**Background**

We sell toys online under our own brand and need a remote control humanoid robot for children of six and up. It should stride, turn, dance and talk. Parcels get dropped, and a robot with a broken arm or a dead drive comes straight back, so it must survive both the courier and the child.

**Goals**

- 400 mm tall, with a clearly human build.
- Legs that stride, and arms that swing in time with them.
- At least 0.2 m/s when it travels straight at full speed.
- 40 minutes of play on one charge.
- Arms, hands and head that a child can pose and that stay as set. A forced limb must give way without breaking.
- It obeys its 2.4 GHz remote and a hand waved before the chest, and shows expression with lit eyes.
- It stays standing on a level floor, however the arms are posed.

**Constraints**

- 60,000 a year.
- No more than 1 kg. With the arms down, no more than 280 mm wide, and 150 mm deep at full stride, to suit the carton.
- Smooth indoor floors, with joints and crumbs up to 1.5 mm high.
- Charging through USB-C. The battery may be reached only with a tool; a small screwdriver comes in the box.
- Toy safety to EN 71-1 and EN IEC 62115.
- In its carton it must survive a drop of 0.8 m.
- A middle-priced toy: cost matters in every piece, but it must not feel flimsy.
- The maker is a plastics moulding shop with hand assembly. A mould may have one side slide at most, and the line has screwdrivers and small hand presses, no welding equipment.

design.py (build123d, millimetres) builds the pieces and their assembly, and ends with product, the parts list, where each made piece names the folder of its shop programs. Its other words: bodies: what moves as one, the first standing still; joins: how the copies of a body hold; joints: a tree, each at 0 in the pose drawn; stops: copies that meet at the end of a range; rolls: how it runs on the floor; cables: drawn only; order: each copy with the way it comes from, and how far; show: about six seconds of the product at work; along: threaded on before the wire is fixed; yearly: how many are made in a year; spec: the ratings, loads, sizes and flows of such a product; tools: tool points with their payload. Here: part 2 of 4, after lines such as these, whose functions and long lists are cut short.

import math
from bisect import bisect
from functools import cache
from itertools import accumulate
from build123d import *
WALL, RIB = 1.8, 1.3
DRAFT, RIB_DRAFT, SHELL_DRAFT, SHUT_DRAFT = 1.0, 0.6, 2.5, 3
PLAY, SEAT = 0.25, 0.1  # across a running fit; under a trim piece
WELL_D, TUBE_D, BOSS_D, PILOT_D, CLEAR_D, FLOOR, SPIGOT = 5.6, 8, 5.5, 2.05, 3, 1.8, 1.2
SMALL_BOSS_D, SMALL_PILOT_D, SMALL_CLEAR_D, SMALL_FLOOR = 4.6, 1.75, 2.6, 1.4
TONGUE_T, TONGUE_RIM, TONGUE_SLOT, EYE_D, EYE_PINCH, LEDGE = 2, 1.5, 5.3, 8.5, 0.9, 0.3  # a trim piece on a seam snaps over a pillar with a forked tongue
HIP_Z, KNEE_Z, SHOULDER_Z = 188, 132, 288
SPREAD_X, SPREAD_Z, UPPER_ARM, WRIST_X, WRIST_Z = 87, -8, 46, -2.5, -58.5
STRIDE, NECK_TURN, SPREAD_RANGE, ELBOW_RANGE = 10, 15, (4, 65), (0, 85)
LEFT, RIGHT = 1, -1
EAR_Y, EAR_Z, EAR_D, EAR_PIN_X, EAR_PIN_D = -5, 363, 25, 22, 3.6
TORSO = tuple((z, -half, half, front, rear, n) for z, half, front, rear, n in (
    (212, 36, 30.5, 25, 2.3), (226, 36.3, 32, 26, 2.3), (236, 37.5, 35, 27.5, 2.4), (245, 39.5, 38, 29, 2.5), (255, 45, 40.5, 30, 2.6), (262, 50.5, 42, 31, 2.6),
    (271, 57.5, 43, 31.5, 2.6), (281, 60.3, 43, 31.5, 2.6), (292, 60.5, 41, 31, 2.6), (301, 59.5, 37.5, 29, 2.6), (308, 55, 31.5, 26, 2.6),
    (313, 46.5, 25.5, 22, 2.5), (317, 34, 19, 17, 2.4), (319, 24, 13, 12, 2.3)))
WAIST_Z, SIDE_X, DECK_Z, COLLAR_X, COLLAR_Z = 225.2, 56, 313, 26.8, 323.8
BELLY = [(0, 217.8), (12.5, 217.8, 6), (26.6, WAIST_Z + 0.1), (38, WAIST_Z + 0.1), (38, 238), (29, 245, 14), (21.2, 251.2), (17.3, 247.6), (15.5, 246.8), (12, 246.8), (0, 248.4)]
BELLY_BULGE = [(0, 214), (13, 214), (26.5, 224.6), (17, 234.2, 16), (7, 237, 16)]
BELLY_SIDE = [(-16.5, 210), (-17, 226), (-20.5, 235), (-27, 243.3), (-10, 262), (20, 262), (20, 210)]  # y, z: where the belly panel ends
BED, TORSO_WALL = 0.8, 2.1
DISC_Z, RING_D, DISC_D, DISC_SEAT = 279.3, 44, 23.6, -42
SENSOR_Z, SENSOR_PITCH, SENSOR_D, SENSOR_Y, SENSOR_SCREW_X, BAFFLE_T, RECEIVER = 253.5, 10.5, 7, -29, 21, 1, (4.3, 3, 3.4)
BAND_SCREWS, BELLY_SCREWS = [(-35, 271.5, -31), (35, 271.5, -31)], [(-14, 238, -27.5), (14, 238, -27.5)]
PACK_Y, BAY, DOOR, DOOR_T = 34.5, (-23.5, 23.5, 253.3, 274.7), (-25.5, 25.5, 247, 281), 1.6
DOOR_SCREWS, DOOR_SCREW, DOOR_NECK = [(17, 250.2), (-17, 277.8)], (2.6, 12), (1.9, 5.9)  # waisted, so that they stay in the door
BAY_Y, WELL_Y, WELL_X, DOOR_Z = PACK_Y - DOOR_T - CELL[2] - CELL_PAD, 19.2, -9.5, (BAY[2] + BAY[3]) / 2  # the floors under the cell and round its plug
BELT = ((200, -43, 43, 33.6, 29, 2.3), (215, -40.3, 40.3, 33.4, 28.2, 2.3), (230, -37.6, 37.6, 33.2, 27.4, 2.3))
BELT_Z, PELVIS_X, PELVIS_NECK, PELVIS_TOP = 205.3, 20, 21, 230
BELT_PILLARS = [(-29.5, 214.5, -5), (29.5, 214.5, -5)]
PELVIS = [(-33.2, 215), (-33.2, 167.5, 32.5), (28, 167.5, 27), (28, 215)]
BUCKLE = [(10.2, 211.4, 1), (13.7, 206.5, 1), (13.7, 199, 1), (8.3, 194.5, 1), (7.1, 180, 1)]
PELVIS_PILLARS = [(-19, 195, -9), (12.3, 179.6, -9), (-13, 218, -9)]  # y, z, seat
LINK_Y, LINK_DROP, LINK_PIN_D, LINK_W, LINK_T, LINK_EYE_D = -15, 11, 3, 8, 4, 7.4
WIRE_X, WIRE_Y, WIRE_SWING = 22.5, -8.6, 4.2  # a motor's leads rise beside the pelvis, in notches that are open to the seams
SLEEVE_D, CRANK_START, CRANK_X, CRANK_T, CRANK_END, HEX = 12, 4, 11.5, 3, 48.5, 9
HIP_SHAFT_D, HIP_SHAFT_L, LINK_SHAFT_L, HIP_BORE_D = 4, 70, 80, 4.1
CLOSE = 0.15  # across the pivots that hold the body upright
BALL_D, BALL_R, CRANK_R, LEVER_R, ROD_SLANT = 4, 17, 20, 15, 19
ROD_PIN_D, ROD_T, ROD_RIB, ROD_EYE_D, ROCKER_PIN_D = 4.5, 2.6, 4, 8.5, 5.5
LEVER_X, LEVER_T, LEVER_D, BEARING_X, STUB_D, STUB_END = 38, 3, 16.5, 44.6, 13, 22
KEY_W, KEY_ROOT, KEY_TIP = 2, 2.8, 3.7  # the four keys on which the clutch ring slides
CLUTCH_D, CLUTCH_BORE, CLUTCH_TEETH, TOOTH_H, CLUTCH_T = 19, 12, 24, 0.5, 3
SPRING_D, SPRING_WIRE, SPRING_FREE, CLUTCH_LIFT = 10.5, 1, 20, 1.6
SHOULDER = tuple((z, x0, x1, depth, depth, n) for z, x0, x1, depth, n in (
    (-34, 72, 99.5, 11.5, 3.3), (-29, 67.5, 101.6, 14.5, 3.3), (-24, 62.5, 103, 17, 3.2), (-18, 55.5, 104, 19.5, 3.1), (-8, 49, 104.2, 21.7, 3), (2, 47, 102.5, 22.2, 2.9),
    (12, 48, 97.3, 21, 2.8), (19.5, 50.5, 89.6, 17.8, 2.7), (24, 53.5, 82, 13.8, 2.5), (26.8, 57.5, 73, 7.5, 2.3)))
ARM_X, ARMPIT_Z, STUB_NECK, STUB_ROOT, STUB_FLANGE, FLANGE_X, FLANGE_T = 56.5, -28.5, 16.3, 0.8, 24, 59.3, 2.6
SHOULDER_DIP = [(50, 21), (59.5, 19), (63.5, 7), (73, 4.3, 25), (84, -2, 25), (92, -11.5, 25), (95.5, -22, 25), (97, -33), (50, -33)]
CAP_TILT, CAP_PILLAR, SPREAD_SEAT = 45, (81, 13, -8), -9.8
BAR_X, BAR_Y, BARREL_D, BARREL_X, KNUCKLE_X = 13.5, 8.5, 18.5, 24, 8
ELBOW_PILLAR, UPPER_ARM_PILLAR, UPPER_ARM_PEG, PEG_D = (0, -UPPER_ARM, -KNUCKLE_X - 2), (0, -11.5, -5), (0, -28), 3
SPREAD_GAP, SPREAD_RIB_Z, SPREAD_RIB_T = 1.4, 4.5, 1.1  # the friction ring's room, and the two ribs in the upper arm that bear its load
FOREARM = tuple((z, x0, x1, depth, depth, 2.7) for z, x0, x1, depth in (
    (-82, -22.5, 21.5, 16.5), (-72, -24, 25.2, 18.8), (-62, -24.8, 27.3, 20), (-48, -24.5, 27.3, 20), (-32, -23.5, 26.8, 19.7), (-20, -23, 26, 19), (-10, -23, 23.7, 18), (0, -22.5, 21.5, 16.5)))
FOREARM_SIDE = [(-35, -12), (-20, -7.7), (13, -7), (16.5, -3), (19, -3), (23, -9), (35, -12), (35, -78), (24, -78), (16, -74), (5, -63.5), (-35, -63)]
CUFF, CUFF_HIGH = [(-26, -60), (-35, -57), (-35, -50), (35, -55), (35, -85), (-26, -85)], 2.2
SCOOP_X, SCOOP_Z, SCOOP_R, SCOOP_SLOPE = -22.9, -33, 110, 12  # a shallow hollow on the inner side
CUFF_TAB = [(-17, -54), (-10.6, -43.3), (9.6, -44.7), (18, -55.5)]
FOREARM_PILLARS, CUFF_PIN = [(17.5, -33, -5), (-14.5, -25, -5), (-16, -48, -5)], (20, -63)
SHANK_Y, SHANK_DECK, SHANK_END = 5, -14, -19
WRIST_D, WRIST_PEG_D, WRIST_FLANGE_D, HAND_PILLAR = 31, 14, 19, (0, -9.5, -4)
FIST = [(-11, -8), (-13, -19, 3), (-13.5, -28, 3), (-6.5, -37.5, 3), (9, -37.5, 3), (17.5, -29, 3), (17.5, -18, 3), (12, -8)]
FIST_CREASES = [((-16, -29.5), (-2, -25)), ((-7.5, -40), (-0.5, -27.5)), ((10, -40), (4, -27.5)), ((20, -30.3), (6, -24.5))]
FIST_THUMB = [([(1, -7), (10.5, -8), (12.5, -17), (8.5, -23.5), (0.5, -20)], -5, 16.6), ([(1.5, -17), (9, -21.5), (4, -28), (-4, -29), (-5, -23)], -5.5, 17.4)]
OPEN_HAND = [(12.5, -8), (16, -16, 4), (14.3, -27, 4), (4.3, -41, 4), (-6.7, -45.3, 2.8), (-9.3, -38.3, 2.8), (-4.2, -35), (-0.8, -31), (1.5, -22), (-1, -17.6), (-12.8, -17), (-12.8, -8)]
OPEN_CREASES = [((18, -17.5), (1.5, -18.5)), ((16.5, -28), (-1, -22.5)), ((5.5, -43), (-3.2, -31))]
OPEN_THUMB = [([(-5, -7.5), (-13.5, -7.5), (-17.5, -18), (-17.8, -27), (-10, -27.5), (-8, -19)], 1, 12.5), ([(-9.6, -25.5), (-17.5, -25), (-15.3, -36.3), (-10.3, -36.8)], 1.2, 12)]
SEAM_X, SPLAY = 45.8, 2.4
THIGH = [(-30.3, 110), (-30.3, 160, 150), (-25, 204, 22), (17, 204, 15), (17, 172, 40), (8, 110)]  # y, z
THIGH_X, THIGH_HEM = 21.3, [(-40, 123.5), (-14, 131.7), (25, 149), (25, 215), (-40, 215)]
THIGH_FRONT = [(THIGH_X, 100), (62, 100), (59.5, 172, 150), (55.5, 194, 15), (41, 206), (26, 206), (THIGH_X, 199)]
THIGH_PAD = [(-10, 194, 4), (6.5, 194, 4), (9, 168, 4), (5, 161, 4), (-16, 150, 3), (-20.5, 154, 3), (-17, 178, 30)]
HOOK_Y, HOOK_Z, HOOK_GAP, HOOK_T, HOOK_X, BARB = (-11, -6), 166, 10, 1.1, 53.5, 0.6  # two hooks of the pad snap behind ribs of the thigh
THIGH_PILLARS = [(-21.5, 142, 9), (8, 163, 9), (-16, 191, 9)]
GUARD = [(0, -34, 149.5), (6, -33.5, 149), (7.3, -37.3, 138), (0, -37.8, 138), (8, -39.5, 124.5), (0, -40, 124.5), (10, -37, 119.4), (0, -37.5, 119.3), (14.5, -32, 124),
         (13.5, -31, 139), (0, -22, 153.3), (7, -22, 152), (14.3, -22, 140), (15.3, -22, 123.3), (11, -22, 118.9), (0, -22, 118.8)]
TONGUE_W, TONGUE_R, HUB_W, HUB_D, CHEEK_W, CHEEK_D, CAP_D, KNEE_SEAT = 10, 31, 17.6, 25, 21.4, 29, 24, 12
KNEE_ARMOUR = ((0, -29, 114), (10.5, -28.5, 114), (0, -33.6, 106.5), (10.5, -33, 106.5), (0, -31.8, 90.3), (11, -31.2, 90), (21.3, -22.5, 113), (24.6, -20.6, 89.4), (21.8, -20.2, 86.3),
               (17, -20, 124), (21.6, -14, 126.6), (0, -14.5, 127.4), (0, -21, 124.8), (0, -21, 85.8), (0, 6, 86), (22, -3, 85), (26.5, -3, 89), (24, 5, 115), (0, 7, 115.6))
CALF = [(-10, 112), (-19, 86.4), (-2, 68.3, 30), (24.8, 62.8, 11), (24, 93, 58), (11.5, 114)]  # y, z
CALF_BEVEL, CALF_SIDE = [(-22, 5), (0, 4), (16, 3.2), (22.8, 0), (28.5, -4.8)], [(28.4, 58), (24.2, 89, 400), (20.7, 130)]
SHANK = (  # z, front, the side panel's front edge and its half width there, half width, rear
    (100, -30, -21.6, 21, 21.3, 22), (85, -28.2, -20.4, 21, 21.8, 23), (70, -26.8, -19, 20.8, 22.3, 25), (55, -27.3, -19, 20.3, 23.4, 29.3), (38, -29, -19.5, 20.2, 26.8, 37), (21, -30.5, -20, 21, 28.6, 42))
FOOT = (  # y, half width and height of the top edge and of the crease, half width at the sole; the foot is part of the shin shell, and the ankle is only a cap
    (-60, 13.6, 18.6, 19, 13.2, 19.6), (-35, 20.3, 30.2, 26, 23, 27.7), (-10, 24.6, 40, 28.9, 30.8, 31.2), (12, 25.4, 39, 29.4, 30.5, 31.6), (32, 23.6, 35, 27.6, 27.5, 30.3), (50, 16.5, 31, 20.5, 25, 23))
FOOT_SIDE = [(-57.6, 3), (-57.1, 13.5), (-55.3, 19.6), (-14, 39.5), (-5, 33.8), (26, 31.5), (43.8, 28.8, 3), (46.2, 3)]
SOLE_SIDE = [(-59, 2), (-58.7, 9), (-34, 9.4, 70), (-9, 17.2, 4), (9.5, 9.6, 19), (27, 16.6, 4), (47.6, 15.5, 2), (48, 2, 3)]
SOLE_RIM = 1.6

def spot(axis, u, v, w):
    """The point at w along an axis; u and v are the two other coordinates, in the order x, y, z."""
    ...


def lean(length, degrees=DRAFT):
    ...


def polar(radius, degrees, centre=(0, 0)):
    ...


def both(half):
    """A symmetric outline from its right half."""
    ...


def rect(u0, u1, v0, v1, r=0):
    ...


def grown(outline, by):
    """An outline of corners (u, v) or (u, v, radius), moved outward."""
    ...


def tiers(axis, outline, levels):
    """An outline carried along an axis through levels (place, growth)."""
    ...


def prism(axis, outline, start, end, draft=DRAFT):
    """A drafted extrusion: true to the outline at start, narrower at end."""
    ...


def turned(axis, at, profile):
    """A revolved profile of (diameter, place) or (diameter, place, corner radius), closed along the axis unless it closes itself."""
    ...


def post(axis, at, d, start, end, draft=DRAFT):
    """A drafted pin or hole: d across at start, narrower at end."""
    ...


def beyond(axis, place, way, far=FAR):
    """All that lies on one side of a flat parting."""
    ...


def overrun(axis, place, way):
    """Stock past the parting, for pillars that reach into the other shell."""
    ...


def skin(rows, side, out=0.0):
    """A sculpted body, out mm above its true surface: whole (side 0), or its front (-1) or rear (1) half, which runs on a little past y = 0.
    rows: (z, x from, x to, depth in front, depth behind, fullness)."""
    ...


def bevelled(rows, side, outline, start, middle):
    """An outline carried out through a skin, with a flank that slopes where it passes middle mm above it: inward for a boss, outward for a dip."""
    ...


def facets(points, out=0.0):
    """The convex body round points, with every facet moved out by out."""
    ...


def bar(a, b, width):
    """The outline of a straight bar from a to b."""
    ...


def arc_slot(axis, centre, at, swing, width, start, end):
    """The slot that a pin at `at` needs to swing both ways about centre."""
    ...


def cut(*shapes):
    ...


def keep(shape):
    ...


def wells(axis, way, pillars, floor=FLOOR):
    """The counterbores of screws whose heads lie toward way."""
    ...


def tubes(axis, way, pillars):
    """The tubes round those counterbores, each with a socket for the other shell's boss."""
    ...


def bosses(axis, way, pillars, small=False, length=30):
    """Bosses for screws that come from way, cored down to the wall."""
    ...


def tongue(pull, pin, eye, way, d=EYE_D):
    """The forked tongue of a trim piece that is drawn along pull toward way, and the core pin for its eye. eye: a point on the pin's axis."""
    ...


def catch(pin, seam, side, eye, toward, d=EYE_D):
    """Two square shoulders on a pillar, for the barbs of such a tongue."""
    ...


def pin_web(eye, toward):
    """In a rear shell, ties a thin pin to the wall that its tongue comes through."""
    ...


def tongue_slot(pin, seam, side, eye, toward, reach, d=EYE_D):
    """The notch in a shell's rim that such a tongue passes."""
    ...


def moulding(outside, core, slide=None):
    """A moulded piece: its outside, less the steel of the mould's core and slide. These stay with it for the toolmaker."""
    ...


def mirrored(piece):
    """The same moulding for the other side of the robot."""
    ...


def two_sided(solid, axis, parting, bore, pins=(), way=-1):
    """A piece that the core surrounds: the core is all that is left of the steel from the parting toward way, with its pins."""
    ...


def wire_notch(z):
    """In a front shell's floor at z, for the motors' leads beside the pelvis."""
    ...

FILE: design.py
def make_chest_disc():
    with BuildPart() as outside:
        with BuildSketch(Plane.XY.offset(DISC_Z)):
            with BuildLine():
                rim = Polyline((0, -48.6), (0, DISC_SEAT), (DISC_D / 2 + 1.6, DISC_SEAT), (DISC_D / 2 + 1.5, DISC_SEAT - 1.4), (DISC_D / 2, DISC_SEAT - 1.4), (DISC_D / 2 - 0.1, -46))
                TangentArc(rim @ 0, rim @ 1, tangent=(1, 0))
            make_face()
        revolve(axis=Axis((0, 0, DISC_Z), (0, 1, 0)))
    with BuildPart() as core:
        add(turned("Y", (0, DISC_Z), [(DISC_D - 3, DISC_SEAT + 1), (DISC_D - 3.3, -44.9), (12, -46.3), (4, -46.9)]))
        add(beyond("Y", DISC_SEAT, 1))
    return moulding(outside, core)


def make_belly_panel():
    with BuildPart() as outside:
        add(skin(TORSO, -1, 0.5))
        add(skin(TORSO, -1, 1.7) & bevelled(TORSO, -1, both(BELLY_BULGE), 12, 1.1))
        keep(prism("Y", both(BELLY), -9, -50, RIB_DRAFT))
    with BuildPart() as core:
        add(skin(TORSO, -1, SEAT - BED))
        add(prism("X", BELLY_SIDE, -70, 70, 0))
        add(beyond("Y", -10, 1))
        cut(*bosses("Y", 1, BELLY_SCREWS, small=True, length=9))
    return moulding(outside, core)


def make_battery_door():
    """Its holes are smaller than the screws' threads, which are driven through once and then keep the screws in it."""
    with BuildPart() as outside:
        with BuildSketch(Plane.XZ.offset(DOOR_T - PACK_Y)):
            with Locations((0, DOOR_Z)):
                RectangleRounded(DOOR[1] - DOOR[0], DOOR[3] - DOOR[2], 2)
        extrude(amount=-DOOR_T)
    low, high = (post("Y", at, DOOR_NECK[0] + 0.3, PACK_Y - DOOR_T, PACK_Y + 1, 0) for at in DOOR_SCREWS)
    return two_sided(outside, "Y", PACK_Y - DOOR_T, low, pins=[high], way=1)


def make_sensor_baffle():
    """Three black tubes and a box that keep the emitters' light from the receiver."""
    box = rect(-RECEIVER[0], RECEIVER[0], SENSOR_Z - RECEIVER[1], SENSOR_Z + RECEIVER[1], 0.5)
    with BuildPart() as outside:
        with BuildSketch(Plane.XZ.offset(-SENSOR_Y - BAFFLE_T)):
            with Locations((0, SENSOR_Z)):
                SlotCenterToCenter(2 * SENSOR_SCREW_X, SENSOR_D + 1.5)
                with GridLocations(2 * SENSOR_SCREW_X, 0, 2, 1):
                    Circle(SMALL_CLEAR_D / 2, mode=Mode.SUBTRACT)
        extrude(amount=BAFFLE_T)
        add([post("Y", (k * SENSOR_PITCH, SENSOR_Z), SENSOR_D + 0.2, SENSOR_Y, -41.8, RIB_DRAFT) for k in (-1, 0, 1)])
        add(prism("Y", grown(box, BAFFLE_T), SENSOR_Y, SENSOR_Y - RECEIVER[2] - BAFFLE_T))
    with BuildPart() as core:
        add(beyond("Y", SENSOR_Y + BAFFLE_T, 1))
        add([post("Y", (k * SENSOR_PITCH, SENSOR_Z), 4.9, SENSOR_Y + 2, -42.5, RIB_DRAFT) for k in (-1, 0, 1)])
        add(prism("Y", box, SENSOR_Y + 2, SENSOR_Y - RECEIVER[2]))
    return moulding(outside, core)


# ---------------------------------------------------------------- belt and pelvis
def belt_half(side):
    """Its floor lies on the pelvis block, and its ledge closes the gap round the torso."""
    band = lambda low, high: tiers("Y", rect(-50, 50, low, high), [(-side * 15, lean(15, RIB_DRAFT)), (side * 40, -lean(40, RIB_DRAFT))])
    with BuildPart() as outside:
        add(skin(BELT, side) & band(BELT_Z - 0.2, WAIST_Z))
        if side > 0:
            add(overrun("Y", -0.5, -1))
            cut(*wells("Y", 1, BELT_PILLARS))
        else:
            cut(prism("Y", both([(0, 217.6), (12.6, 217.6, 6), (34, 228.9), (0, 228.9)]), -15, -50, -RIB_DRAFT))
    with BuildPart() as core:
        add(skin(BELT, side, -WALL) & band(BELT_Z + 1.4, WAIST_Z - 1.6))
        add(skin(BELT, side, -4.6) & beyond("Z", 220, 1))
        add(prism("Y", rect(-PELVIS_X - 0.3, PELVIS_X + 0.3, BELT_Z - 3, WAIST_Z + 3), -side, side * (PELVIS_NECK + 0.2), RIB_DRAFT))
        add(beyond("Y", 0, -side))
        if side < 0:
            add(wire_notch(BELT_Z))
        cut(*(tubes if side > 0 else bosses)("Y", 1, BELT_PILLARS))
    return moulding(outside, core)


def make_belt_front():
    return belt_half(-1)


def make_belt_rear():
    return belt_half(1)


def pelvis_half(side):
    """The block between the thighs, and a neck with a groove for the torso's floor."""
    neck = both([(0, BELT_Z - 2), (PELVIS_NECK, BELT_Z - 2), (PELVIS_NECK, WAIST_Z - 0.2), (PELVIS_NECK - 2.5, WAIST_Z - 0.2), (PELVIS_NECK - 2.5, WAIST_Z + WALL + 0.2),
                 (PELVIS_NECK, WAIST_Z + WALL + 0.2), (PELVIS_NECK, PELVIS_TOP), (0, PELVIS_TOP)])
    box = rect(-5.2, 4.5, HIP_Z + BALL_R + 4.2, HIP_Z + BALL_R + 12.4)  # bears the rocker's pin
    with BuildPart() as outside:
        add(tiers("X", PELVIS, [(-side, 0), (side * (PELVIS_X - 1), -0.35), (side * PELVIS_X, -1.2)]))
        keep(prism("X", rect(-40, 40, 160, BELT_Z - 0.2), -side, side * 30, RIB_DRAFT))
        add(prism("X", neck, -side, side * PELVIS_X, RIB_DRAFT))
        add(overrun("X", -side * 0.5, -side))
        cut(post("X", (0, HIP_Z), SLEEVE_D + CLOSE, -30, 30, 0))
        if side == LEFT:
            cut(*wells("X", 1, PELVIS_PILLARS))
    with BuildPart() as core:
        add(prism("X", grown(PELVIS, -WALL), -side, side * (PELVIS_X - WALL)) & prism("X", rect(-40, 40, 160, BELT_Z - WALL), -side, side * 30, RIB_DRAFT))
        add(prism("X", both([(0, 200), (PELVIS_NECK - WALL, 200), (PELVIS_NECK - WALL, WAIST_Z - 2), (PELVIS_NECK - 4.3, WAIST_Z - 2), (PELVIS_NECK - 4.3, PELVIS_TOP + 3), (0, PELVIS_TOP + 3)]),
                  -side, side * (PELVIS_X - WALL), RIB_DRAFT))
        cut(prism("X", box, -side, side * 30, -RIB_DRAFT).cut(prism("X", grown(box, -1.5), -side * 2, side * 31, RIB_DRAFT)))
        cut(post("X", (LINK_Y, HIP_Z - LINK_DROP), 9, side * 15.5, side * 30, -DRAFT))
        add(beyond("X", 0, -side))
        add(post("Z", (0, 0), ROCKER_PIN_D + PLAY, 205, 222, RIB_DRAFT))
        add(turned("X", (LINK_Y, HIP_Z - LINK_DROP), [(HIP_SHAFT_D + by, side * x) for by, x in ((0.7, 15), (-0.05, 16), (-0.05, PELVIS_X + 1))]))
        add(tongue_slot("X", 0, side, PELVIS_PILLARS[0][:2], 180, 18))
        cut(*(tubes if side == LEFT else bosses)("X", 1, PELVIS_PILLARS))
        if side == LEFT:
            cut(catch("X", 0, side, PELVIS_PILLARS[0][:2], 180))
    return moulding(outside, core)


def make_pelvis_left():
    return pelvis_half(LEFT)


def make_pelvis_right():
    return pelvis_half(RIGHT)


def make_buckle():
    plate, eye = tongue("Y", "X", (0, *PELVIS_PILLARS[0][:2]), -1)
    front = lambda out: prism("X", grown([(PELVIS[0][0], 230), *PELVIS[1:3], (PELVIS[3][0], 230)], out), -40, 40, 0)
    with BuildPart() as outside:
        add(front(2.2) & prism("Y", both(BUCKLE), -15, -40, RIB_DRAFT))
        cut(prism("Y", grown([(*p[:2], 0) for p in both(BUCKLE)], -2.4), -22, -41, -RIB_DRAFT).cut(front(1.7)))
        add(plate & beyond("Y", -30, 1))
    with BuildPart() as core:
        add(front(0.35))
        add(beyond("Y", -20, 1))
        cut(plate)
    return moulding(outside, core, eye)


# ---------------------------------------------------------------- the linkage
CRANK_PIN, LEVER_PIN = polar(CRANK_R, ROD_SLANT, (0, HIP_Z)), polar(-LEVER_R, ROD_SLANT, (0, SHOULDER_Z))
ROD_L = math.dist(CRANK_PIN, LEVER_PIN)
ROD_LOW_X, ROD_HIGH_X = CRANK_X + CRANK_T + 0.3, LEVER_X + LEVER_T + 0.3
CLUTCH_X = LEVER_X - TOOTH_H - CLUTCH_T
LINK_X = SEAM_X - lean(KNEE_Z, SPLAY) - TONGUE_W + WALL + 0.5


def hexagon(across, at=(0, 0)):
    return [polar(across / math.sqrt(3), 60 * k, at) for k in range(6)]


def four_keys():
    """The section of the stub's nose."""
    key = [(KEY_ROOT, -KEY_W / 2), (KEY_TIP, -KEY_W / 2), (KEY_TIP, KEY_W / 2), (KEY_ROOT, KEY_W / 2)]
    return [polar(across, 90 * k + 90, polar(out, 90 * k)) for k in range(4) for out, across in key]

@cache
def make_left_hip_crank():
    """A sleeve with a hexagon for the thigh, a ball for the rocker and a pin for the arm rod; about the hip axis. Its bore is cored, then drilled true for the steel shaft."""
    middle, pin, shoulder = CRANK_X + CRANK_T / 2, polar(CRANK_R, ROD_SLANT), PELVIS_X - WALL - 0.2
    sleeve = [(SLEEVE_D - 2 * math.copysign(lean(x - PELVIS_X + 1, RIB_DRAFT), x - PELVIS_X + 1), x) for x in (middle, THIGH_X + WALL + 0.5)]  # true to size in the pelvis' wall
    with BuildPart() as outside:
        add(turned("X", (0, 0), [(SLEEVE_D - 3.2, CRANK_START), (SLEEVE_D - 3, CRANK_X), (SLEEVE_D, CRANK_X), *sleeve, (SLEEVE_D - 1.5, CRANK_END - 7)]))
        add([prism("X", bar((0, 0), polar(SLEEVE_D / 2 + 1.2, 120 * k - 90), 2.4), middle, shoulder) for k in range(3)])  # thrust ribs
        add(tiers("X", hexagon(HEX), [(CRANK_END - 7.5, 0), (CRANK_END - 0.8, -0.07), (CRANK_END, -0.7)]))
        with BuildSketch(Plane.YZ.offset(CRANK_X)):
            Polygon(*bar((0, 0), pin, 6), align=None)
            Polygon((-4.5, 0), (4.5, 0), (1.2, BALL_R), (-1.2, BALL_R), align=None)
            with Locations(pin):
                Circle(3.5)
        extrude(amount=CRANK_T)
        with Locations((middle, 0, BALL_R)):
            Sphere(BALL_D / 2)
        add(turned("X", pin, [(ROD_PIN_D, middle), (ROD_PIN_D, PELVIS_X - WALL - 0.8), (ROD_PIN_D - 0.8, PELVIS_X - WALL - 0.4)]))
        cut(post("X", (0, 0), PILOT_D, CRANK_END + 1, CRANK_END - 10, RIB_DRAFT))
    floor = HIP_SHAFT_L / 2 + 0.2
    cored = turned("X", (0, 0), [(HIP_BORE_D + 1.6, CRANK_START - 0.3), (HIP_BORE_D - 0.2, CRANK_START + 0.6), (HIP_BORE_D - 0.9, CRANK_END - 9)])
    blank = two_sided(outside, "X", middle, cored, pins=[post("X", pin, 2, middle - 3, middle + 3, 0)])
    with BuildPart() as crank:
        add(blank)
        cut(turned("X", (0, 0), [(HIP_BORE_D, CRANK_START), (HIP_BORE_D, floor), (HIP_BORE_D / 2, floor + lean(HIP_BORE_D / 4, 31))]))
    crank.part.steel = blank.steel
    return crank.part


def make_right_hip_crank():
    return mirrored(make_left_hip_crank())


def make_rocker():
    """Lies with its two grooves on the cranks' balls; about its own pin, z = 0 at the balls."""
    half, groove = CRANK_X + CRANK_T / 2 + 3.3, BALL_D / 2 + 0.05
    with BuildPart() as outside:
        with BuildSketch(Plane.XY.offset(-1.2)):
            RectangleRounded(2 * half, 2 * groove + 3.4, 1.5)
        extrude(amount=groove + 2.7, taper=DRAFT)
        add(turned("Z", (0, 0), [(ROCKER_PIN_D + 0.05, 3), (ROCKER_PIN_D - 0.17, 13.5), (ROCKER_PIN_D - 0.8, 14)]))
    with BuildPart() as core:
        add(beyond("Z", -1.2, -1))
        add([prism("Z", rect(s * 4, s * (half + 2), -groove, groove), groove - 0.1, -2, -RIB_DRAFT) for s in (LEFT, RIGHT)])
        add(turned("Z", (0, 0), [(4.6, -2), (4.4, 1.6), (2.2, 2), (1.9, 12.4)]))
    return moulding(outside, core)


def make_arm_rod():
    """Cranked outward from the pelvis to the shoulder, with a rib along its inner face; its eyes lie along z."""
    step = ROD_HIGH_X - ROD_LOW_X
    path = [(0, -10), (0, 52), (step, ROD_L - 12), (step, ROD_L + 10)]
    spine = [(0.5, 7), (-ROD_RIB, 34), (-ROD_RIB, 54), (step - 5, ROD_L - 10.5), (step + 0.5, ROD_L - 7), (step + 0.5, ROD_L - 12.2), (0.5, 51.8)]
    with BuildPart() as outside:
        add(prism("X", rect(-2.8, 2.8, 0, ROD_L), 0, 40, RIB_DRAFT))
        add([post("X", (0, z), ROD_EYE_D, x - 1, x + 5) for x, z in ((0, 0), (step, ROD_L))])
        keep(prism("Y", [(-5, -10), *((x + ROD_T, z) for x, z in ((0, -10), (0, 51), (step, ROD_L - 13), (step, ROD_L + 10))), (-5, ROD_L + 10)], -10, 10, 0))
        cut(*(post("X", (0, z), ROD_PIN_D + PLAY, -5, 40, 0) for z in (0, ROD_L)))
        add(rib := prism("X", rect(-1, 1, 0, ROD_L), -ROD_RIB, 40, -RIB_DRAFT) & prism("Y", spine, -5, 5, 0))
    with BuildPart() as core:
        add(prism("Y", [(-60, -60), (0, -60), *path[1:3], (step, ROD_L + 60), (-60, ROD_L + 60)], -60, 60, 0))
        cut(rib)
    return moulding(outside, core)


def face_teeth(root, way, phase):
    """A ring of V teeth about the x axis, standing on the face at root."""
    pitch = 360 / CLUTCH_TEETH
    tooth = facets([spot("X", *polar(r, phase + k * pitch * 0.48), root + way * h) for r in (CLUTCH_BORE / 2, CLUTCH_D / 2 - 0.4) for k, h in ((-1, -0.02), (0, TOOTH_H), (1, -0.02))])
    return [tooth.rotate(Axis.X, k * pitch) for k in range(CLUTCH_TEETH)]


def make_shoulder_lever():
    """A sleeve that turns in the torso, with clutch teeth on its inner face and a pin for the rod toward +y."""
    face, pin = LEVER_X + LEVER_T, (LEVER_R, 0)
    with BuildPart() as outside:
        with BuildSketch(Plane.YZ.offset(LEVER_X)):
            Circle(CLUTCH_D / 2)
            with Locations((LEVER_R / 2, 0)):
                SlotCenterToCenter(LEVER_R, 7.5)
        extrude(amount=LEVER_T)
        add(turned("X", (0, 0), [(CLUTCH_D - 0.1, face), (CLUTCH_D - 0.3, BEARING_X - 0.3), (LEVER_D, BEARING_X - 0.3), (LEVER_D - 0.24, ARM_X - 0.3)]))
        add(turned("X", pin, [(ROD_PIN_D, face), (ROD_PIN_D, BEARING_X - 0.7), (ROD_PIN_D - 0.8, BEARING_X - 0.3)]))
        add(face_teeth(LEVER_X, -1, 0))
        cut(turned("X", (0, 0), [(STUB_D + 2 * STUB_ROOT + 0.6, ARM_X), (STUB_D + PLAY, ARM_X - STUB_ROOT - 0.3), (STUB_D + PLAY - 0.3, face)]))
    bore = post("X", (0, 0), CLUTCH_BORE - 1, LEVER_X - 2, face + 0.3)
    return two_sided(outside, "X", LEVER_X + 1, bore, pins=[post("X", pin, 2, LEVER_X - 1, face + 2, 0)])


def make_clutch_ring():
    """Slides on the stub's keys; the spring holds its teeth in the lever's. Teeth and keys are fitted with silicone grease."""
    with BuildPart() as outside:
        add(post("X", (0, 0), CLUTCH_D, CLUTCH_X, CLUTCH_X + CLUTCH_T))
        add(face_teeth(CLUTCH_X + CLUTCH_T, 1, 180 / CLUTCH_TEETH))
        add(post("X", (0, 0), 10, CLUTCH_X + 1, CLUTCH_X + CLUTCH_T + 2.5, 2))
    with BuildPart() as core:
        add(beyond("X", CLUTCH_X, -1))
        add(prism("X", grown(four_keys(), PLAY), CLUTCH_X - 1, LEVER_X + 3, RIB_DRAFT))
    return moulding(outside, core)


def make_spring_cap():
    """Guides the spring; its rim meets the clutch ring when the arm is pulled outward."""
    rim = STUB_END + CLUTCH_LIFT - CLUTCH_X
    with BuildPart() as outside:
        add(turned("Z", (0, 0), [(SPRING_D + 3.1, rim), (SPRING_D + 2.7, SMALL_FLOOR)]))
    with BuildPart() as core:
        add(beyond("Z", rim, -1))
        add(turned("Z", (0, 0), [(SPRING_D + 0.7, rim - 1), (SPRING_D + 0.4, 0), (CLEAR_D, 0), (CLEAR_D, 2)]))
    return moulding(outside, core)


def make_shoulder_stub():
    """Its square flange is trapped in the shoulder; its four keys carry the clutch ring."""
    back, neck, step = FLANGE_X + FLANGE_T, ARM_X - 0.3, LEVER_X + LEVER_T + 0.6
    with BuildPart() as outside:
        add(prism("X", rect(-STUB_FLANGE / 2, STUB_FLANGE / 2, -STUB_FLANGE / 2, STUB_FLANGE / 2, 1), back, FLANGE_X))
        add(turned("X", (0, 0), [(STUB_NECK, FLANGE_X + 1), (STUB_NECK - 0.1, neck), (STUB_D, neck, STUB_ROOT), (STUB_D - 0.3, step)]))
        add(tiers("X", four_keys(), [(LEVER_X + 5, 0.1), (STUB_END + 0.5, -0.1), (STUB_END, -0.5)]))
        cut(post("X", (0, 0), PILOT_D, STUB_END - 1, STUB_END + 10, RIB_DRAFT))
    with BuildPart() as core:
        add(beyond("X", back, 1))
        add(turned("X", (0, 0), [(11, back + 1), (10.8, FLANGE_X), (7.5, neck), (7.2, step + 4), (3, step + 2), (2.7, STUB_END + 9)]))
    return moulding(outside, core)


@cache
def make_left_leg_link():
    """As long as the thigh, and bent round its screw pillar; from its upper eye, along -z. That eye stands out through the thigh's slot, in sight of its shaft, and ends the stride."""
    length, bend, half = HIP_Z - KNEE_Z, (3.9, -36), LINK_W / 2
    mouth, floor, reach = PELVIS_X + 0.5 - LINK_X, LINK_SHAFT_L / 2 + 0.3 - LINK_X, 2 * (TONGUE_W - WALL) - 1
    with BuildPart() as outside:
        add(prism("X", [(-half, 0), (bend[0] - half, bend[1], 10), (-half, -length), (half, -length), (bend[0] + half, bend[1], 15), (half, 0)], 0, LINK_T))
        add([post("X", (0, 0), LINK_W + 0.4, 0, floor + 1.5, RIB_DRAFT), post("X", (0, -length), LINK_W + 0.2, 0, LINK_T + 0.3), post("X", (0, -length), LINK_EYE_D, 0, reach, RIB_DRAFT)])
        add(post("X", (0, 0), LINK_EYE_D, mouth, 0, -RIB_DRAFT))
        cut(turned("X", (0, -length), [(LINK_PIN_D + 1.4, reach + 0.1), (LINK_PIN_D + 0.1 + 2 * lean(reach - 2.6, RIB_DRAFT), reach - 0.6), (LINK_PIN_D + 0.1, 2)]))
    upper = turned("X", (0, 0), [(HIP_SHAFT_D + 1.4, mouth - 0.1), (HIP_SHAFT_D + 0.1 + 2 * lean(LINK_T - mouth, RIB_DRAFT), mouth + 0.6), (HIP_SHAFT_D + 0.1, floor - 3), (HIP_SHAFT_D + 0.1, floor)])
    return two_sided(outside, "X", 0, upper, pins=[post("X", (0, -length), LINK_PIN_D + 0.1, -1, 2, 0)])


def make_right_leg_link():
    return mirrored(make_left_leg_link())


# ---------------------------------------------------------------- arms
def spread_window():
    """The opening in the shoulder's underside and outer side; its two edges stop the upper arm."""
    pivot, (low, high) = (SPREAD_X, SPREAD_Z), SPREAD_RANGE
    inner, outer = polar(-BAR_X - 0.05, low, pivot), polar(BAR_X + 0.05, high, pivot)
    return [inner, polar(30, low - 90, inner), polar(45, -50, pivot), polar(25, high - 90, outer), outer]


@cache
def left_shoulder(side):
    edge = [(ARM_X, ARMPIT_Z), (115, ARMPIT_Z), (115, 26.4), (59, 26.4), (ARM_X, 18.5)]
    pillars, back, key = [CAP_PILLAR, (SPREAD_X, SPREAD_Z, SPREAD_SEAT)], FLANGE_X + FLANGE_T + 0.2, STUB_FLANGE / 2 + 0.2
    levels = [(-side * 12, lean(12, RIB_DRAFT)), (side * 30, -lean(30, RIB_DRAFT))]
    with BuildPart() as outside:
        add(skin(SHOULDER, side))
        cut(bevelled(SHOULDER, side, SHOULDER_DIP, 11, -0.5).cut(skin(SHOULDER, side, -1.1)))
        keep(tiers("Y", edge, levels))
        if side > 0:
            add(overrun("Y", -0.5, -1))
            cut(*wells("Y", 1, pillars))
    with BuildPart() as core:
        add(skin(SHOULDER, side, -WALL - 0.6))
        keep(tiers("Y", grown(edge, -WALL), levels))
        ribs = [rect(back, back + WALL, -35, 30), rect(ARM_X, FLANGE_X - 0.2, -key - 0.5, key + 0.5), *(rect(ARM_X, back + 0.5, s * key, s * (key + RIB)) for s in (-1, 1))]
        cut(*(prism("Y", rib, -side, side * 30, -RIB_DRAFT) for rib in ribs))  # a pocket for the stub's flange
        add(beyond("Y", 0, -side))
        add(post("X", (0, 0), STUB_NECK + 0.2, ARM_X - 3, FLANGE_X + 1, 0))
        add(prism("Y", spread_window(), side * (BAR_Y + 0.4), -side, -RIB_DRAFT))
        add(tongue_slot("Y", 0, side, CAP_PILLAR[:2], 90 - CAP_TILT, 16))
        if side > 0:
            cut(*tubes("Y", 1, pillars), catch("Y", 0, side, CAP_PILLAR[:2], 90 - CAP_TILT))
            cut(turned("Y", (SPREAD_X, SPREAD_Z), [(12.6, BAR_Y + SPREAD_GAP), (13, 30)]))  # presses the friction ring
        else:
            cut(*bosses("Y", 1, pillars))
            cut(turned("Y", (SPREAD_X, SPREAD_Z), [(9.4, -BAR_Y), (12.2, -BAR_Y), (12.7, -30), (8.9, -30), (9.4, -BAR_Y)]))
    return moulding(outside, core)


def make_left_shoulder_front():
    return left_shoulder(-1)


def make_left_shoulder_rear():
    return left_shoulder(1)


def make_right_shoulder_front():
    return mirrored(left_shoulder(-1))


def make_right_shoulder_rear():
    return mirrored(left_shoulder(1))


def pad(body, base, high, outline, levels, eye, d=EYE_D):
    """A hollow pad on the outer seam of a limb, drawn along +x through levels, with its tongue. body(out) is the limb."""
    plate, pin = tongue("X", "Y", (eye[0], 0, eye[1]), 1, d)
    start = levels[0][0]
    with BuildPart() as outside:
        add(body(base + high) & tiers("X", outline, levels))
        add(plate & beyond("X", start + 1, -1))
    with BuildPart() as core:
        add(body(base + SEAT))
        if high > 3.5:
            add(body(base + high - 1.7) & tiers("X", grown(outline, -1.8), [(x - 0.5, by) for x, by in levels]))
        add(beyond("X", start, -1))
        cut(plate)
    return moulding(outside, core, pin)


CAP_PLACE = Pos(CAP_PILLAR[0], 0, CAP_PILLAR[1]) * Rot(0, -CAP_TILT, 0)


def make_shoulder_cap():
    """About its pillar, facing +x."""
    outline = both([(0, 18.3), (9.3, 18.3, 3), (13.3, 12, 4), (12.8, -11, 20), (8, -22.5, 4), (0, -22.5)])
    return pad(lambda out: skin(SHOULDER, 0, out).moved(CAP_PLACE.inverse()), 0, 5, outline, [(1.5, 0), (6, -0.2), (11, -2.4), (20, -3)], (0, 0))


def upper_arm_half(side):
    """Half of the bar, with one end of the elbow's barrel; about the spread axis."""
    elbow, (sunk, held) = (0, -UPPER_ARM), (ELBOW_PILLAR, UPPER_ARM_PILLAR)[::side]
    front = [(-BAR_X, -70), (BAR_X, -70), (BAR_X, 3), (3.2, 14), (-3.2, 14), (-BAR_X, 3)]
    peg = [(PEG_D - 0.8, -4), (PEG_D - 0.16, -3.4), (PEG_D - 0.08, 0.1), (PEG_D + 1.3, 0.1), (PEG_D + 1.6, BAR_X)]
    socket = [(PEG_D - 0.22, WALL - BAR_X), (PEG_D + 0.02, -0.7), (PEG_D + 0.6, -0.3), (6, -0.3), (6.4, -BAR_X)]
    bays = (-UPPER_ARM, -SPREAD_RIB_Z - SPREAD_RIB_T), (-SPREAD_RIB_Z, SPREAD_RIB_Z), (SPREAD_RIB_Z + SPREAD_RIB_T, 9.4)  # between the ribs
    lead_in = [(TUBE_D + by, ELBOW_PILLAR[2] - SPIGOT + x) for by, x in ((-0.8, -0.2), (0.2, 1.5), (0.2, -0.2), (-0.8, -0.2))]  # takes the elbow's tube into its friction ring
    with BuildPart() as outside:
        add(tiers("X", rect(-BAR_Y, BAR_Y, -UPPER_ARM, 11.2), [(-side, 0), (side * (BAR_X - 1.2), -0.15), (side * BAR_X, -1.3)]))
        keep(prism("Y", grown(front, 0.1), -12, 12, 0))
        add(turned("X", elbow, [(BARREL_D + 0.2, -side), (BARREL_D - 0.3, side * (BARREL_X - 2)), (BARREL_D - 4.5, side * BARREL_X), (10, side * BARREL_X), (8.6, side * (BARREL_X - 1.2))]))
        add(overrun("X", -side * 0.5, -side))
        cut(*wells("X", side, [sunk]))
    with BuildPart() as core:
        add([prism("X", rect(-BAR_Y + WALL, BAR_Y - WALL, *bay, WALL / 2), -side, side * (BAR_X - WALL)) for bay in bays])
        keep(prism("Y", grown(front, -WALL), -12, 12, 0))
        add(post("X", elbow, BARREL_D - 2 * WALL, 0, side * (BARREL_X - 2.8)))
        add(beyond("X", 0, -side))
        add(prism("X", rect(-12, 12, -UPPER_ARM - 12, -UPPER_ARM + BARREL_D / 2 + 0.3), side * (KNUCKLE_X + 0.2), -side, -3))
        add(post("Y", (0, 0), TUBE_D + 0.55, -BAR_Y - 0.1, BAR_Y + 0.1, 0))
        cut(*tubes("X", side, [sunk]), *bosses("X", -side, [held]))
        cut(turned("X", UPPER_ARM_PEG, peg if side > 0 else socket))
        if side > 0:
            add(turned("X", elbow, lead_in))
    return moulding(outside, core)


def make_upper_arm_left_half():
    return upper_arm_half(1)


def make_upper_arm_right_half():
    return upper_arm_half(-1)


def make_elbow_link():
    """The knuckle, with a stop lug behind and a T that the forearm traps; about the elbow axis."""
    tee = both([(0, -5), (SHANK_Y, -5), (SHANK_Y, SHANK_DECK - RIB - 0.2), (BARREL_D / 2, SHANK_DECK - RIB - 0.2), (BARREL_D / 2, SHANK_END), (0, SHANK_END)])
    lug = [(5, 5), (BAR_Y - 1.6, BARREL_D / 2 + 0.3), (BAR_Y, BARREL_D / 2 + 0.3), (BARREL_D / 2 - 0.1, 2)]
    levels = [(-KNUCKLE_X, -0.1), (0, 0), (KNUCKLE_X, -0.1)]
    pockets = lambda s: [turned("X", (0, 0), [(11.3, s * 1.4), (11.5, s * 10)]), prism("X", rect(-SHANK_Y + 1.8, SHANK_Y - 1.8, SHANK_END + 1.8, -8.5), s * 1, s * 10, -DRAFT)]
    with BuildPart() as outside:
        add(turned("X", (0, 0), [(BARREL_D - 0.2, -KNUCKLE_X), (BARREL_D, 0), (BARREL_D - 0.4, 0), (BARREL_D - 0.6, KNUCKLE_X)]))
        add([tiers("X", tee, levels), tiers("X", lug, levels)])
        cut(*pockets(1), *pockets(-1))
    return two_sided(outside, "X", 0, post("X", (0, 0), TUBE_D + 0.45, -3, 2.5, 0))


@cache
def left_forearm(side):
    levels = [(-side * 12, lean(12, RIB_DRAFT)), (side * 30, -lean(30, RIB_DRAFT))]
    deck = lambda low, x0=-40, x1=40, thick=RIB: prism("Y", rect(x0, x1, low, low + thick), -side, side * 30, -RIB_DRAFT)
    scoop = lambda out: post("Y", (SCOOP_X - SCOOP_R, SCOOP_Z), 2 * (SCOOP_R + out - lean(2, SCOOP_SLOPE)), -side * 2, side * 22, -SCOOP_SLOPE)
    with BuildPart() as outside:
        add(skin(FOREARM, side))
        cut(scoop(0))
        add(skin(FOREARM, side, CUFF_HIGH) & tiers("Y", CUFF, levels))
        keep(tiers("Y", FOREARM_SIDE, levels))
        if side > 0:
            add(overrun("Y", -0.5, -1))
            cut(*wells("Y", 1, FOREARM_PILLARS))
        else:
            add(skin(FOREARM, side, 0.7) & bevelled(FOREARM, side, CUFF_TAB, 5, 0.4))
    with BuildPart() as core:
        add(skin(FOREARM, side, -WALL + 0.2))
        cut(scoop(WALL - 0.2))
        cut(deck(SHANK_DECK - RIB), deck(SHANK_END - RIB - 0.2, -9, 9), deck(WRIST_Z, thick=WALL))
        cut(*(prism("Y", rect(s * 4.4, s * (4.4 + RIB), SHANK_END - 0.8, SHANK_DECK - 0.6), side * (BARREL_D / 2 + 0.15), side * 30, -RIB_DRAFT) for s in (-1, 1)))  # behind the elbow link's T
        add(beyond("Y", 0, -side))
        add(post("X", (0, 0), BARREL_D + 1, 0.7 - BARREL_X, BARREL_X, 0))
        add(prism("Y", rect(-KNUCKLE_X - 0.2, KNUCKLE_X + 0.2, SHANK_DECK - 3, SHANK_DECK + 2), -side, side * (SHANK_Y + 0.1), RIB_DRAFT))
        add(post("Z", (WRIST_X, 0), WRIST_PEG_D + PLAY, WRIST_Z - 2, WRIST_Z + 3, 0))
        add(tongue_slot("Y", 0, side, FOREARM_PILLARS[0][:2], 0, 16))
        add(tongue_slot("Y", 0, side, CUFF_PIN, 0, 16, EAR_PIN_D))
        cut(*(tubes if side > 0 else bosses)("Y", 1, FOREARM_PILLARS))
        if side > 0:
            cut(post("Y", CUFF_PIN, EAR_PIN_D - 0.3, -3, 30, -RIB_DRAFT), catch("Y", 0, side, CUFF_PIN, 0, EAR_PIN_D), catch("Y", 0, side, FOREARM_PILLARS[0][:2], 0))
            cut(pin_web(CUFF_PIN, 0))
    return moulding(outside, core)


def make_left_forearm_front():
    return left_forearm(-1)


def make_left_forearm_rear():
    return left_forearm(1)


def make_right_forearm_front():
    return mirrored(left_forearm(-1))


def make_right_forearm_rear():
    return mirrored(left_forearm(1))


def make_forearm_pad():
    outline = both([(0, -16), (7, -16, 4.6), (9.5, -49, 4.6), (0, -49)])
    return pad(lambda out: skin(FOREARM, 0, out), 0, 5, outline, [(21, 0), (28.5, -0.3), (33, -2.2)], FOREARM_PILLARS[0][:2])


def make_cuff_pad():
    outline = both([(0, -58), (7, -58, 5), (10.6, -64, 6), (10.2, -77, 3), (0, -77)])
    return pad(lambda out: skin(FOREARM, 0, out), CUFF_HIGH, 2.4, outline, [(21, 0), (30.4, -0.3), (33, -2)], CUFF_PIN, EAR_PIN_D)


def hand_half(side, outline, creases, thumb=()):
    """Half of a hand, about the wrist axis: peg, drum, and two fingers, the outer one a step smaller. The thumb is on the front half."""
    def fingers(out):
        return tiers("Y", outline, [(-side * (1 - out), out), (side * (6.2 + out), out - 0.1), (side * (7 + out), out - 0.8), (side * (12 + out), out - 0.95), (side * (13.6 + out), out - 2.2)])

    with BuildPart() as outside:
        add(fingers(0))
        cut(Compound([prism("Y", bar(a, b, 0.7), -side * 2, side * 16, -RIB_DRAFT) for a, b in creases]).cut(fingers(-0.5)))
        add(turned("Z", (0, 0), [(WRIST_PEG_D - 4, 4), (WRIST_FLANGE_D, 3.8), (WRIST_FLANGE_D, WALL + 0.22), (WRIST_PEG_D, WALL + 0.15), (WRIST_PEG_D, -0.4), (WRIST_FLANGE_D, -0.5),
                                 (WRIST_FLANGE_D, -1.1), (WRIST_D, -1.3), (WRIST_D, -10.5), (WRIST_D - 1.4, -11), (WRIST_D, -11.5), (WRIST_D - 0.6, -14), (WRIST_D - 10, -15.5)]))
        for segment, back, deep in thumb:
            add(tiers("Y", [(*p, 1.8) for p in segment], [(back, 0), (2 - deep, -0.25), (-deep, -1.6)]))
        add(overrun("Y", -side * 0.5, -side))
        if side > 0:
            cut(*wells("Y", 1, [HAND_PILLAR]))
    with BuildPart() as core:
        add(turned("Z", (0, 0), [(WRIST_PEG_D - 3.6, 6), (WRIST_PEG_D - 3.6, -2.9), (WRIST_D - 4, -3.2), (WRIST_D - 5, -12.6), (WRIST_D - 12, -13.6)]))
        add(prism("Y", grown(outline, -2.5), -side, side * 11.6))
        add([prism("Y", grown(segment, -1.8), 1, 2 - deep) for segment, back, deep in thumb])
        add(beyond("Y", 0, -side))
        cut(*(tubes if side > 0 else bosses)("Y", 1, [HAND_PILLAR]))
    return moulding(outside, core)


def fist_half(side):
    return hand_half(side, FIST, FIST_CREASES, FIST_THUMB * (side < 0))


def open_hand_half(side):
    return mirrored(hand_half(side, OPEN_HAND, OPEN_CREASES, OPEN_THUMB * (side < 0)))


def make_fist_front():
    return fist_half(-1)


def make_fist_rear():
    return fist_half(1)


def make_open_hand_front():
    return open_hand_half(-1)


def make_open_hand_rear():
    return open_hand_half(1)


# ---------------------------------------------------------------- legs, drawn as the left one stands at rest
OUTER, INNER = 1, -1
KNEE_BORE = {OUTER: TUBE_D + 0.5, INNER: TUBE_D + 0.8}
SEAM = Pos(SEAM_X, 0, 0) * Rot(0, -SPLAY, 0)


def seam(z):
    return SEAM_X - z * math.tan(math.radians(SPLAY))


def leg_pillars(pillars):
    return [(y, z, seam(z) + w) for y, z, w in pillars]


def other_half(side):
    return beyond("X", 0, -side).moved(SEAM)


@cache
def leg_block(points, out=0.0):
    """A faceted block from points (half width, y, z) on one side of the seam."""
    return facets([(seam(z) + s * w, y, z) for w, y, z in points for s in ((1, -1) if w else (1,))], out)


def thigh_body(side, out):
    """The thigh's half, with its ridge and bevels, before the hem is cut."""
    levels = [(-side * 2, 0.2 + out), (side * (12.5 + out / 2), -1 + out), (side * (26 + out / 2), -12.5 + out)]
    return tiers("X", THIGH, levels).moved(SEAM) & prism("Y", grown(THIGH_FRONT, out), -50, 50, 0)


def knee_tongue(side, out):
    """What reaches down into the shin: a hub, and a front that is round about the knee."""
    knee, x = (0, KNEE_Z), seam(KNEE_Z)
    radius = TONGUE_R + out
    with BuildPart() as tongue_block:
        add(post("X", knee, 2 * radius, x - side * 3, x + side * (TONGUE_W + out)))
        keep(prism("X", grown([(-28.5, 145), (-28.5, 130), (-32, 120), (-24, 109.5), (4, 120), (4, 145)], out), x - side * 3, x + side * 15))
        add(post("X", knee, HUB_D + 2 * out, x - side * 3, x + side * (HUB_W + out)))
        add(prism("X", grown(rect(-9, 7, KNEE_Z, 152), out), x - side * 3, x + side * (HUB_W + out - 0.3)))
    return tongue_block.part


def hook(way, inner, outer):
    """A section (y, z) of the pad's upper or lower hook, counted outward from the face that its barb stands on."""
    return rect(*HOOK_Y, *(HOOK_Z + way * (HOOK_GAP / 2 + w) for w in (inner, outer)))


@cache
def left_thigh(side):
    knee, hip, x, pillars = (0, KNEE_Z), (0, HIP_Z), seam(KNEE_Z), leg_pillars(THIGH_PILLARS)
    hem = lambda out: prism("X", grown(THIGH_HEM, out), x - side * 5, x + side * 30)
    cheek = lambda out: post("X", knee, CHEEK_D + 1 - 2 * out, x + side * (HUB_W + out - 0.1), x + side * 30, -DRAFT)
    with BuildPart() as outside:
        add(thigh_body(side, 0) & hem(0))
        add(knee_tongue(side, 0))
        cut(cheek(0))
        if side == INNER:
            add(overrun("X", 0.5, 1).moved(SEAM))
            add(post("X", hip, SLEEVE_D + 4, THIGH_X + 1, PELVIS_X + 0.3))
            cut(*wells("X", -1, pillars), post("X", hip, SLEEVE_D + CLOSE, 10, 30, 0))
            cut(arc_slot("X", hip, (LINK_Y, HIP_Z - LINK_DROP), STRIDE - 0.4, LINK_EYE_D + 0.3, 10, 26))
        else:
            cut(post("X", hip, TUBE_D, CRANK_END + FLOOR, 70, -RIB_DRAFT), *(prism("X", grown(hook(s, 0.08, HOOK_T + BARB + 0.1), 0.08), 50, 70, -RIB_DRAFT) for s in (-1, 1)))
        cut(post("X", knee, KNEE_BORE[side], 10, 70, 0), arc_slot("X", knee, (LINK_Y, KNEE_Z - LINK_DROP), STRIDE + 2, LINK_PIN_D + 1, 25, 55))
    with BuildPart() as core:
        add(thigh_body(side, -WALL) & hem(-WALL))
        add(knee_tongue(side, -WALL))
        cut(cheek(-WALL))
        add(prism("X", [(-20, 116), (-17, 108), (0, 115), (-3, 124)], x - side, x + side * (TONGUE_W - WALL - 0.1), 3))  # open below, for link and leads
        add(other_half(side))
        add(tongue_slot("X", seam(THIGH_PILLARS[0][1]), side, THIGH_PILLARS[0][:2], 180, 13))
        cut(*(tubes if side == INNER else bosses)("X", -1, pillars))
        if side == OUTER:
            cut(post("X", hip, HEX + 4.8, CRANK_END - 6.5, 70, -RIB_DRAFT))
            add([tiers("X", hexagon(HEX + 0.15, hip), [(CRANK_END - 7, 0.9), (CRANK_END - 5.8, 0), (CRANK_END, -0.06)]), post("X", hip, CLEAR_D, CRANK_END - 1, CRANK_END + FLOOR + 0.5, 0)])
            cut(*(prism("X", grown(hook(s, -RIB - 0.2, 0.5), 0.05), HOOK_X, 70, -RIB_DRAFT) for s in (-1, 1)))
        else:
            cut(catch("X", seam(THIGH_PILLARS[0][1]), side, THIGH_PILLARS[0][:2], 180))
            add(prism("X", rect(WIRE_Y - WIRE_SWING, WIRE_Y + WIRE_SWING, 196, 210, 1), THIGH_X + WALL + 0.1, SEAM_X, -SHUT_DRAFT))  # for the motor's leads
    return moulding(outside, core)


def make_left_thigh_outer():
    return left_thigh(OUTER)


def make_left_thigh_inner():
    return left_thigh(INNER)


def make_right_thigh_outer():
    return mirrored(left_thigh(OUTER))


def make_right_thigh_inner():
    return mirrored(left_thigh(INNER))

@cache
def make_left_thigh_pad():
    """Covers the hip screw, and prises off."""
    side = lambda out: prism("Y", grown(THIGH_FRONT, out), -60, 60, 0)
    tip, gap = HOOK_X - 2.3, HOOK_GAP / 2 + 0.08
    relief = [(HOOK_X - 0.1, gap - BARB - 0.1), (HOOK_X - 0.1, gap), (70, gap)]
    with BuildPart() as outside:
        add(side(2.2) & prism("X", THIGH_PAD, 50, 66, 1.5))
    with BuildPart() as core:
        add(side(SEAT))
        add(beyond("X", 51, -1))
        for s in (-1, 1):
            rings = [(tip, hook(s, 0.3, HOOK_T)), (tip + 1.5, hook(s, 0.08 - BARB, HOOK_T + 0.03)), (63, hook(s, -BARB - 0.05, HOOK_T + 0.2))]
            cut(Solid.make_loft([Wire.make_polygon([(x, y, z) for y, z, _ in ring]) for x, ring in rings], ruled=True))
    slide = prism("Y", [*((x, HOOK_Z + w) for x, w in relief), *((x, HOOK_Z - w) for x, w in relief[::-1])], HOOK_Y[0] - 0.5, 58, 0) & side(SEAT)
    return moulding(outside, core, slide)


def make_right_thigh_pad():
    return mirrored(make_left_thigh_pad())


@cache
def make_left_knee_guard():
    y, z, _ = THIGH_PILLARS[0]
    plate, eye = tongue("Y", "X", (seam(z), y, z), -1)
    with BuildPart() as outside:
        add(leg_block(tuple(GUARD)))
        cut(prism("Y", bar((seam(115), 115), (seam(156), 156), 0.5), -31, -45, -RIB_DRAFT).cut(leg_block(tuple(GUARD), -0.3)))
        add(plate & beyond("Y", -25, 1))
    with BuildPart() as core:
        add(tiers("X", THIGH, [(-26, -12.4), (-12.5, -0.9), (0, 0.15), (12.5, -0.9), (26, -12.4)]).moved(SEAM))
        add(leg_block(tuple(GUARD), -1.6))
        add(post("X", (0, KNEE_Z), 2 * TONGUE_R + 0.4, seam(KNEE_Z) - TONGUE_W - 0.2, seam(KNEE_Z) + TONGUE_W + 0.2, 0) & beyond("Z", 131, -1))
        add(prism("X", [(-33.8, 115), (-32.6, 121.6), (-20, 125), (-20, 115)], 10, 70, 0))  # clears the shin at the end of the stride
        add(beyond("Y", -23, 1))
        cut(plate)
    return moulding(outside, core, eye)


def make_right_knee_guard():
    return mirrored(make_left_knee_guard())


def upright(sections):
    """A smooth loft through level outlines (width from the seam, y), given by their z."""
    return Solid.make_loft([Wire.make_polygon([(seam(z) + w, y, z) for w, y, _ in outline]) for z, outline in sections.items()])


def shank(out, stepped=False):
    """Hollow in front and flaring toward the ankle; its side panels stand behind a small step."""
    step = lambda edge: [(18.3, edge - 0.7), (18.5, edge + 0.5)] * stepped
    return upright({z: grown(both([(0, front), (10.5, front + 0.7), *step(edge), (at_edge, edge + 1.8), (half, 0), (half - 0.3, rear - 5), (half - 7.5, rear - 0.8), (0, rear)]), out)
                    for z, front, edge, at_edge, half, rear in SHANK})


def along_foot(section, out):
    """A loft from toe to heel; section makes half an outline (half width, z) of a row of FOOT."""
    return Solid.make_loft([Wire.make_polygon([(seam(z) + w, y, z) for w, z, _ in grown(both(section(*row)), out)]) for y, *row in FOOT])


def shin_body(side, out):
    x = seam(15)
    profile = lambda outline: tiers("X", grown(outline, out), [(x - side * 40, lean(40, DRAFT)), (x + side * 40, -lean(40, DRAFT))])
    with BuildPart() as body:
        add([leg_block(KNEE_ARMOUR, out), tiers("X", CALF, [(side * (w + out * (w > 0) / 2), by + out) for w, by in CALF_BEVEL]).moved(SEAM)])
        keep(prism("Y", [(p[0] + seam(p[1]), *p[1:]) for p in grown(both(CALF_SIDE), out)], -50, 50, 0))
        add(shank(out, stepped=not out))
        add(along_foot(lambda top, z_top, crease, z_crease, low: [(low, -2), (crease, z_crease), (top, z_top), (top - 5, z_top + 3)], out) & profile(FOOT_SIDE))
        add(along_foot(lambda *row: [(row[-1] + SOLE_RIM, -2), (row[-1] + SOLE_RIM - 0.6, 22)], out) & profile(SOLE_SIDE))
    return body.part
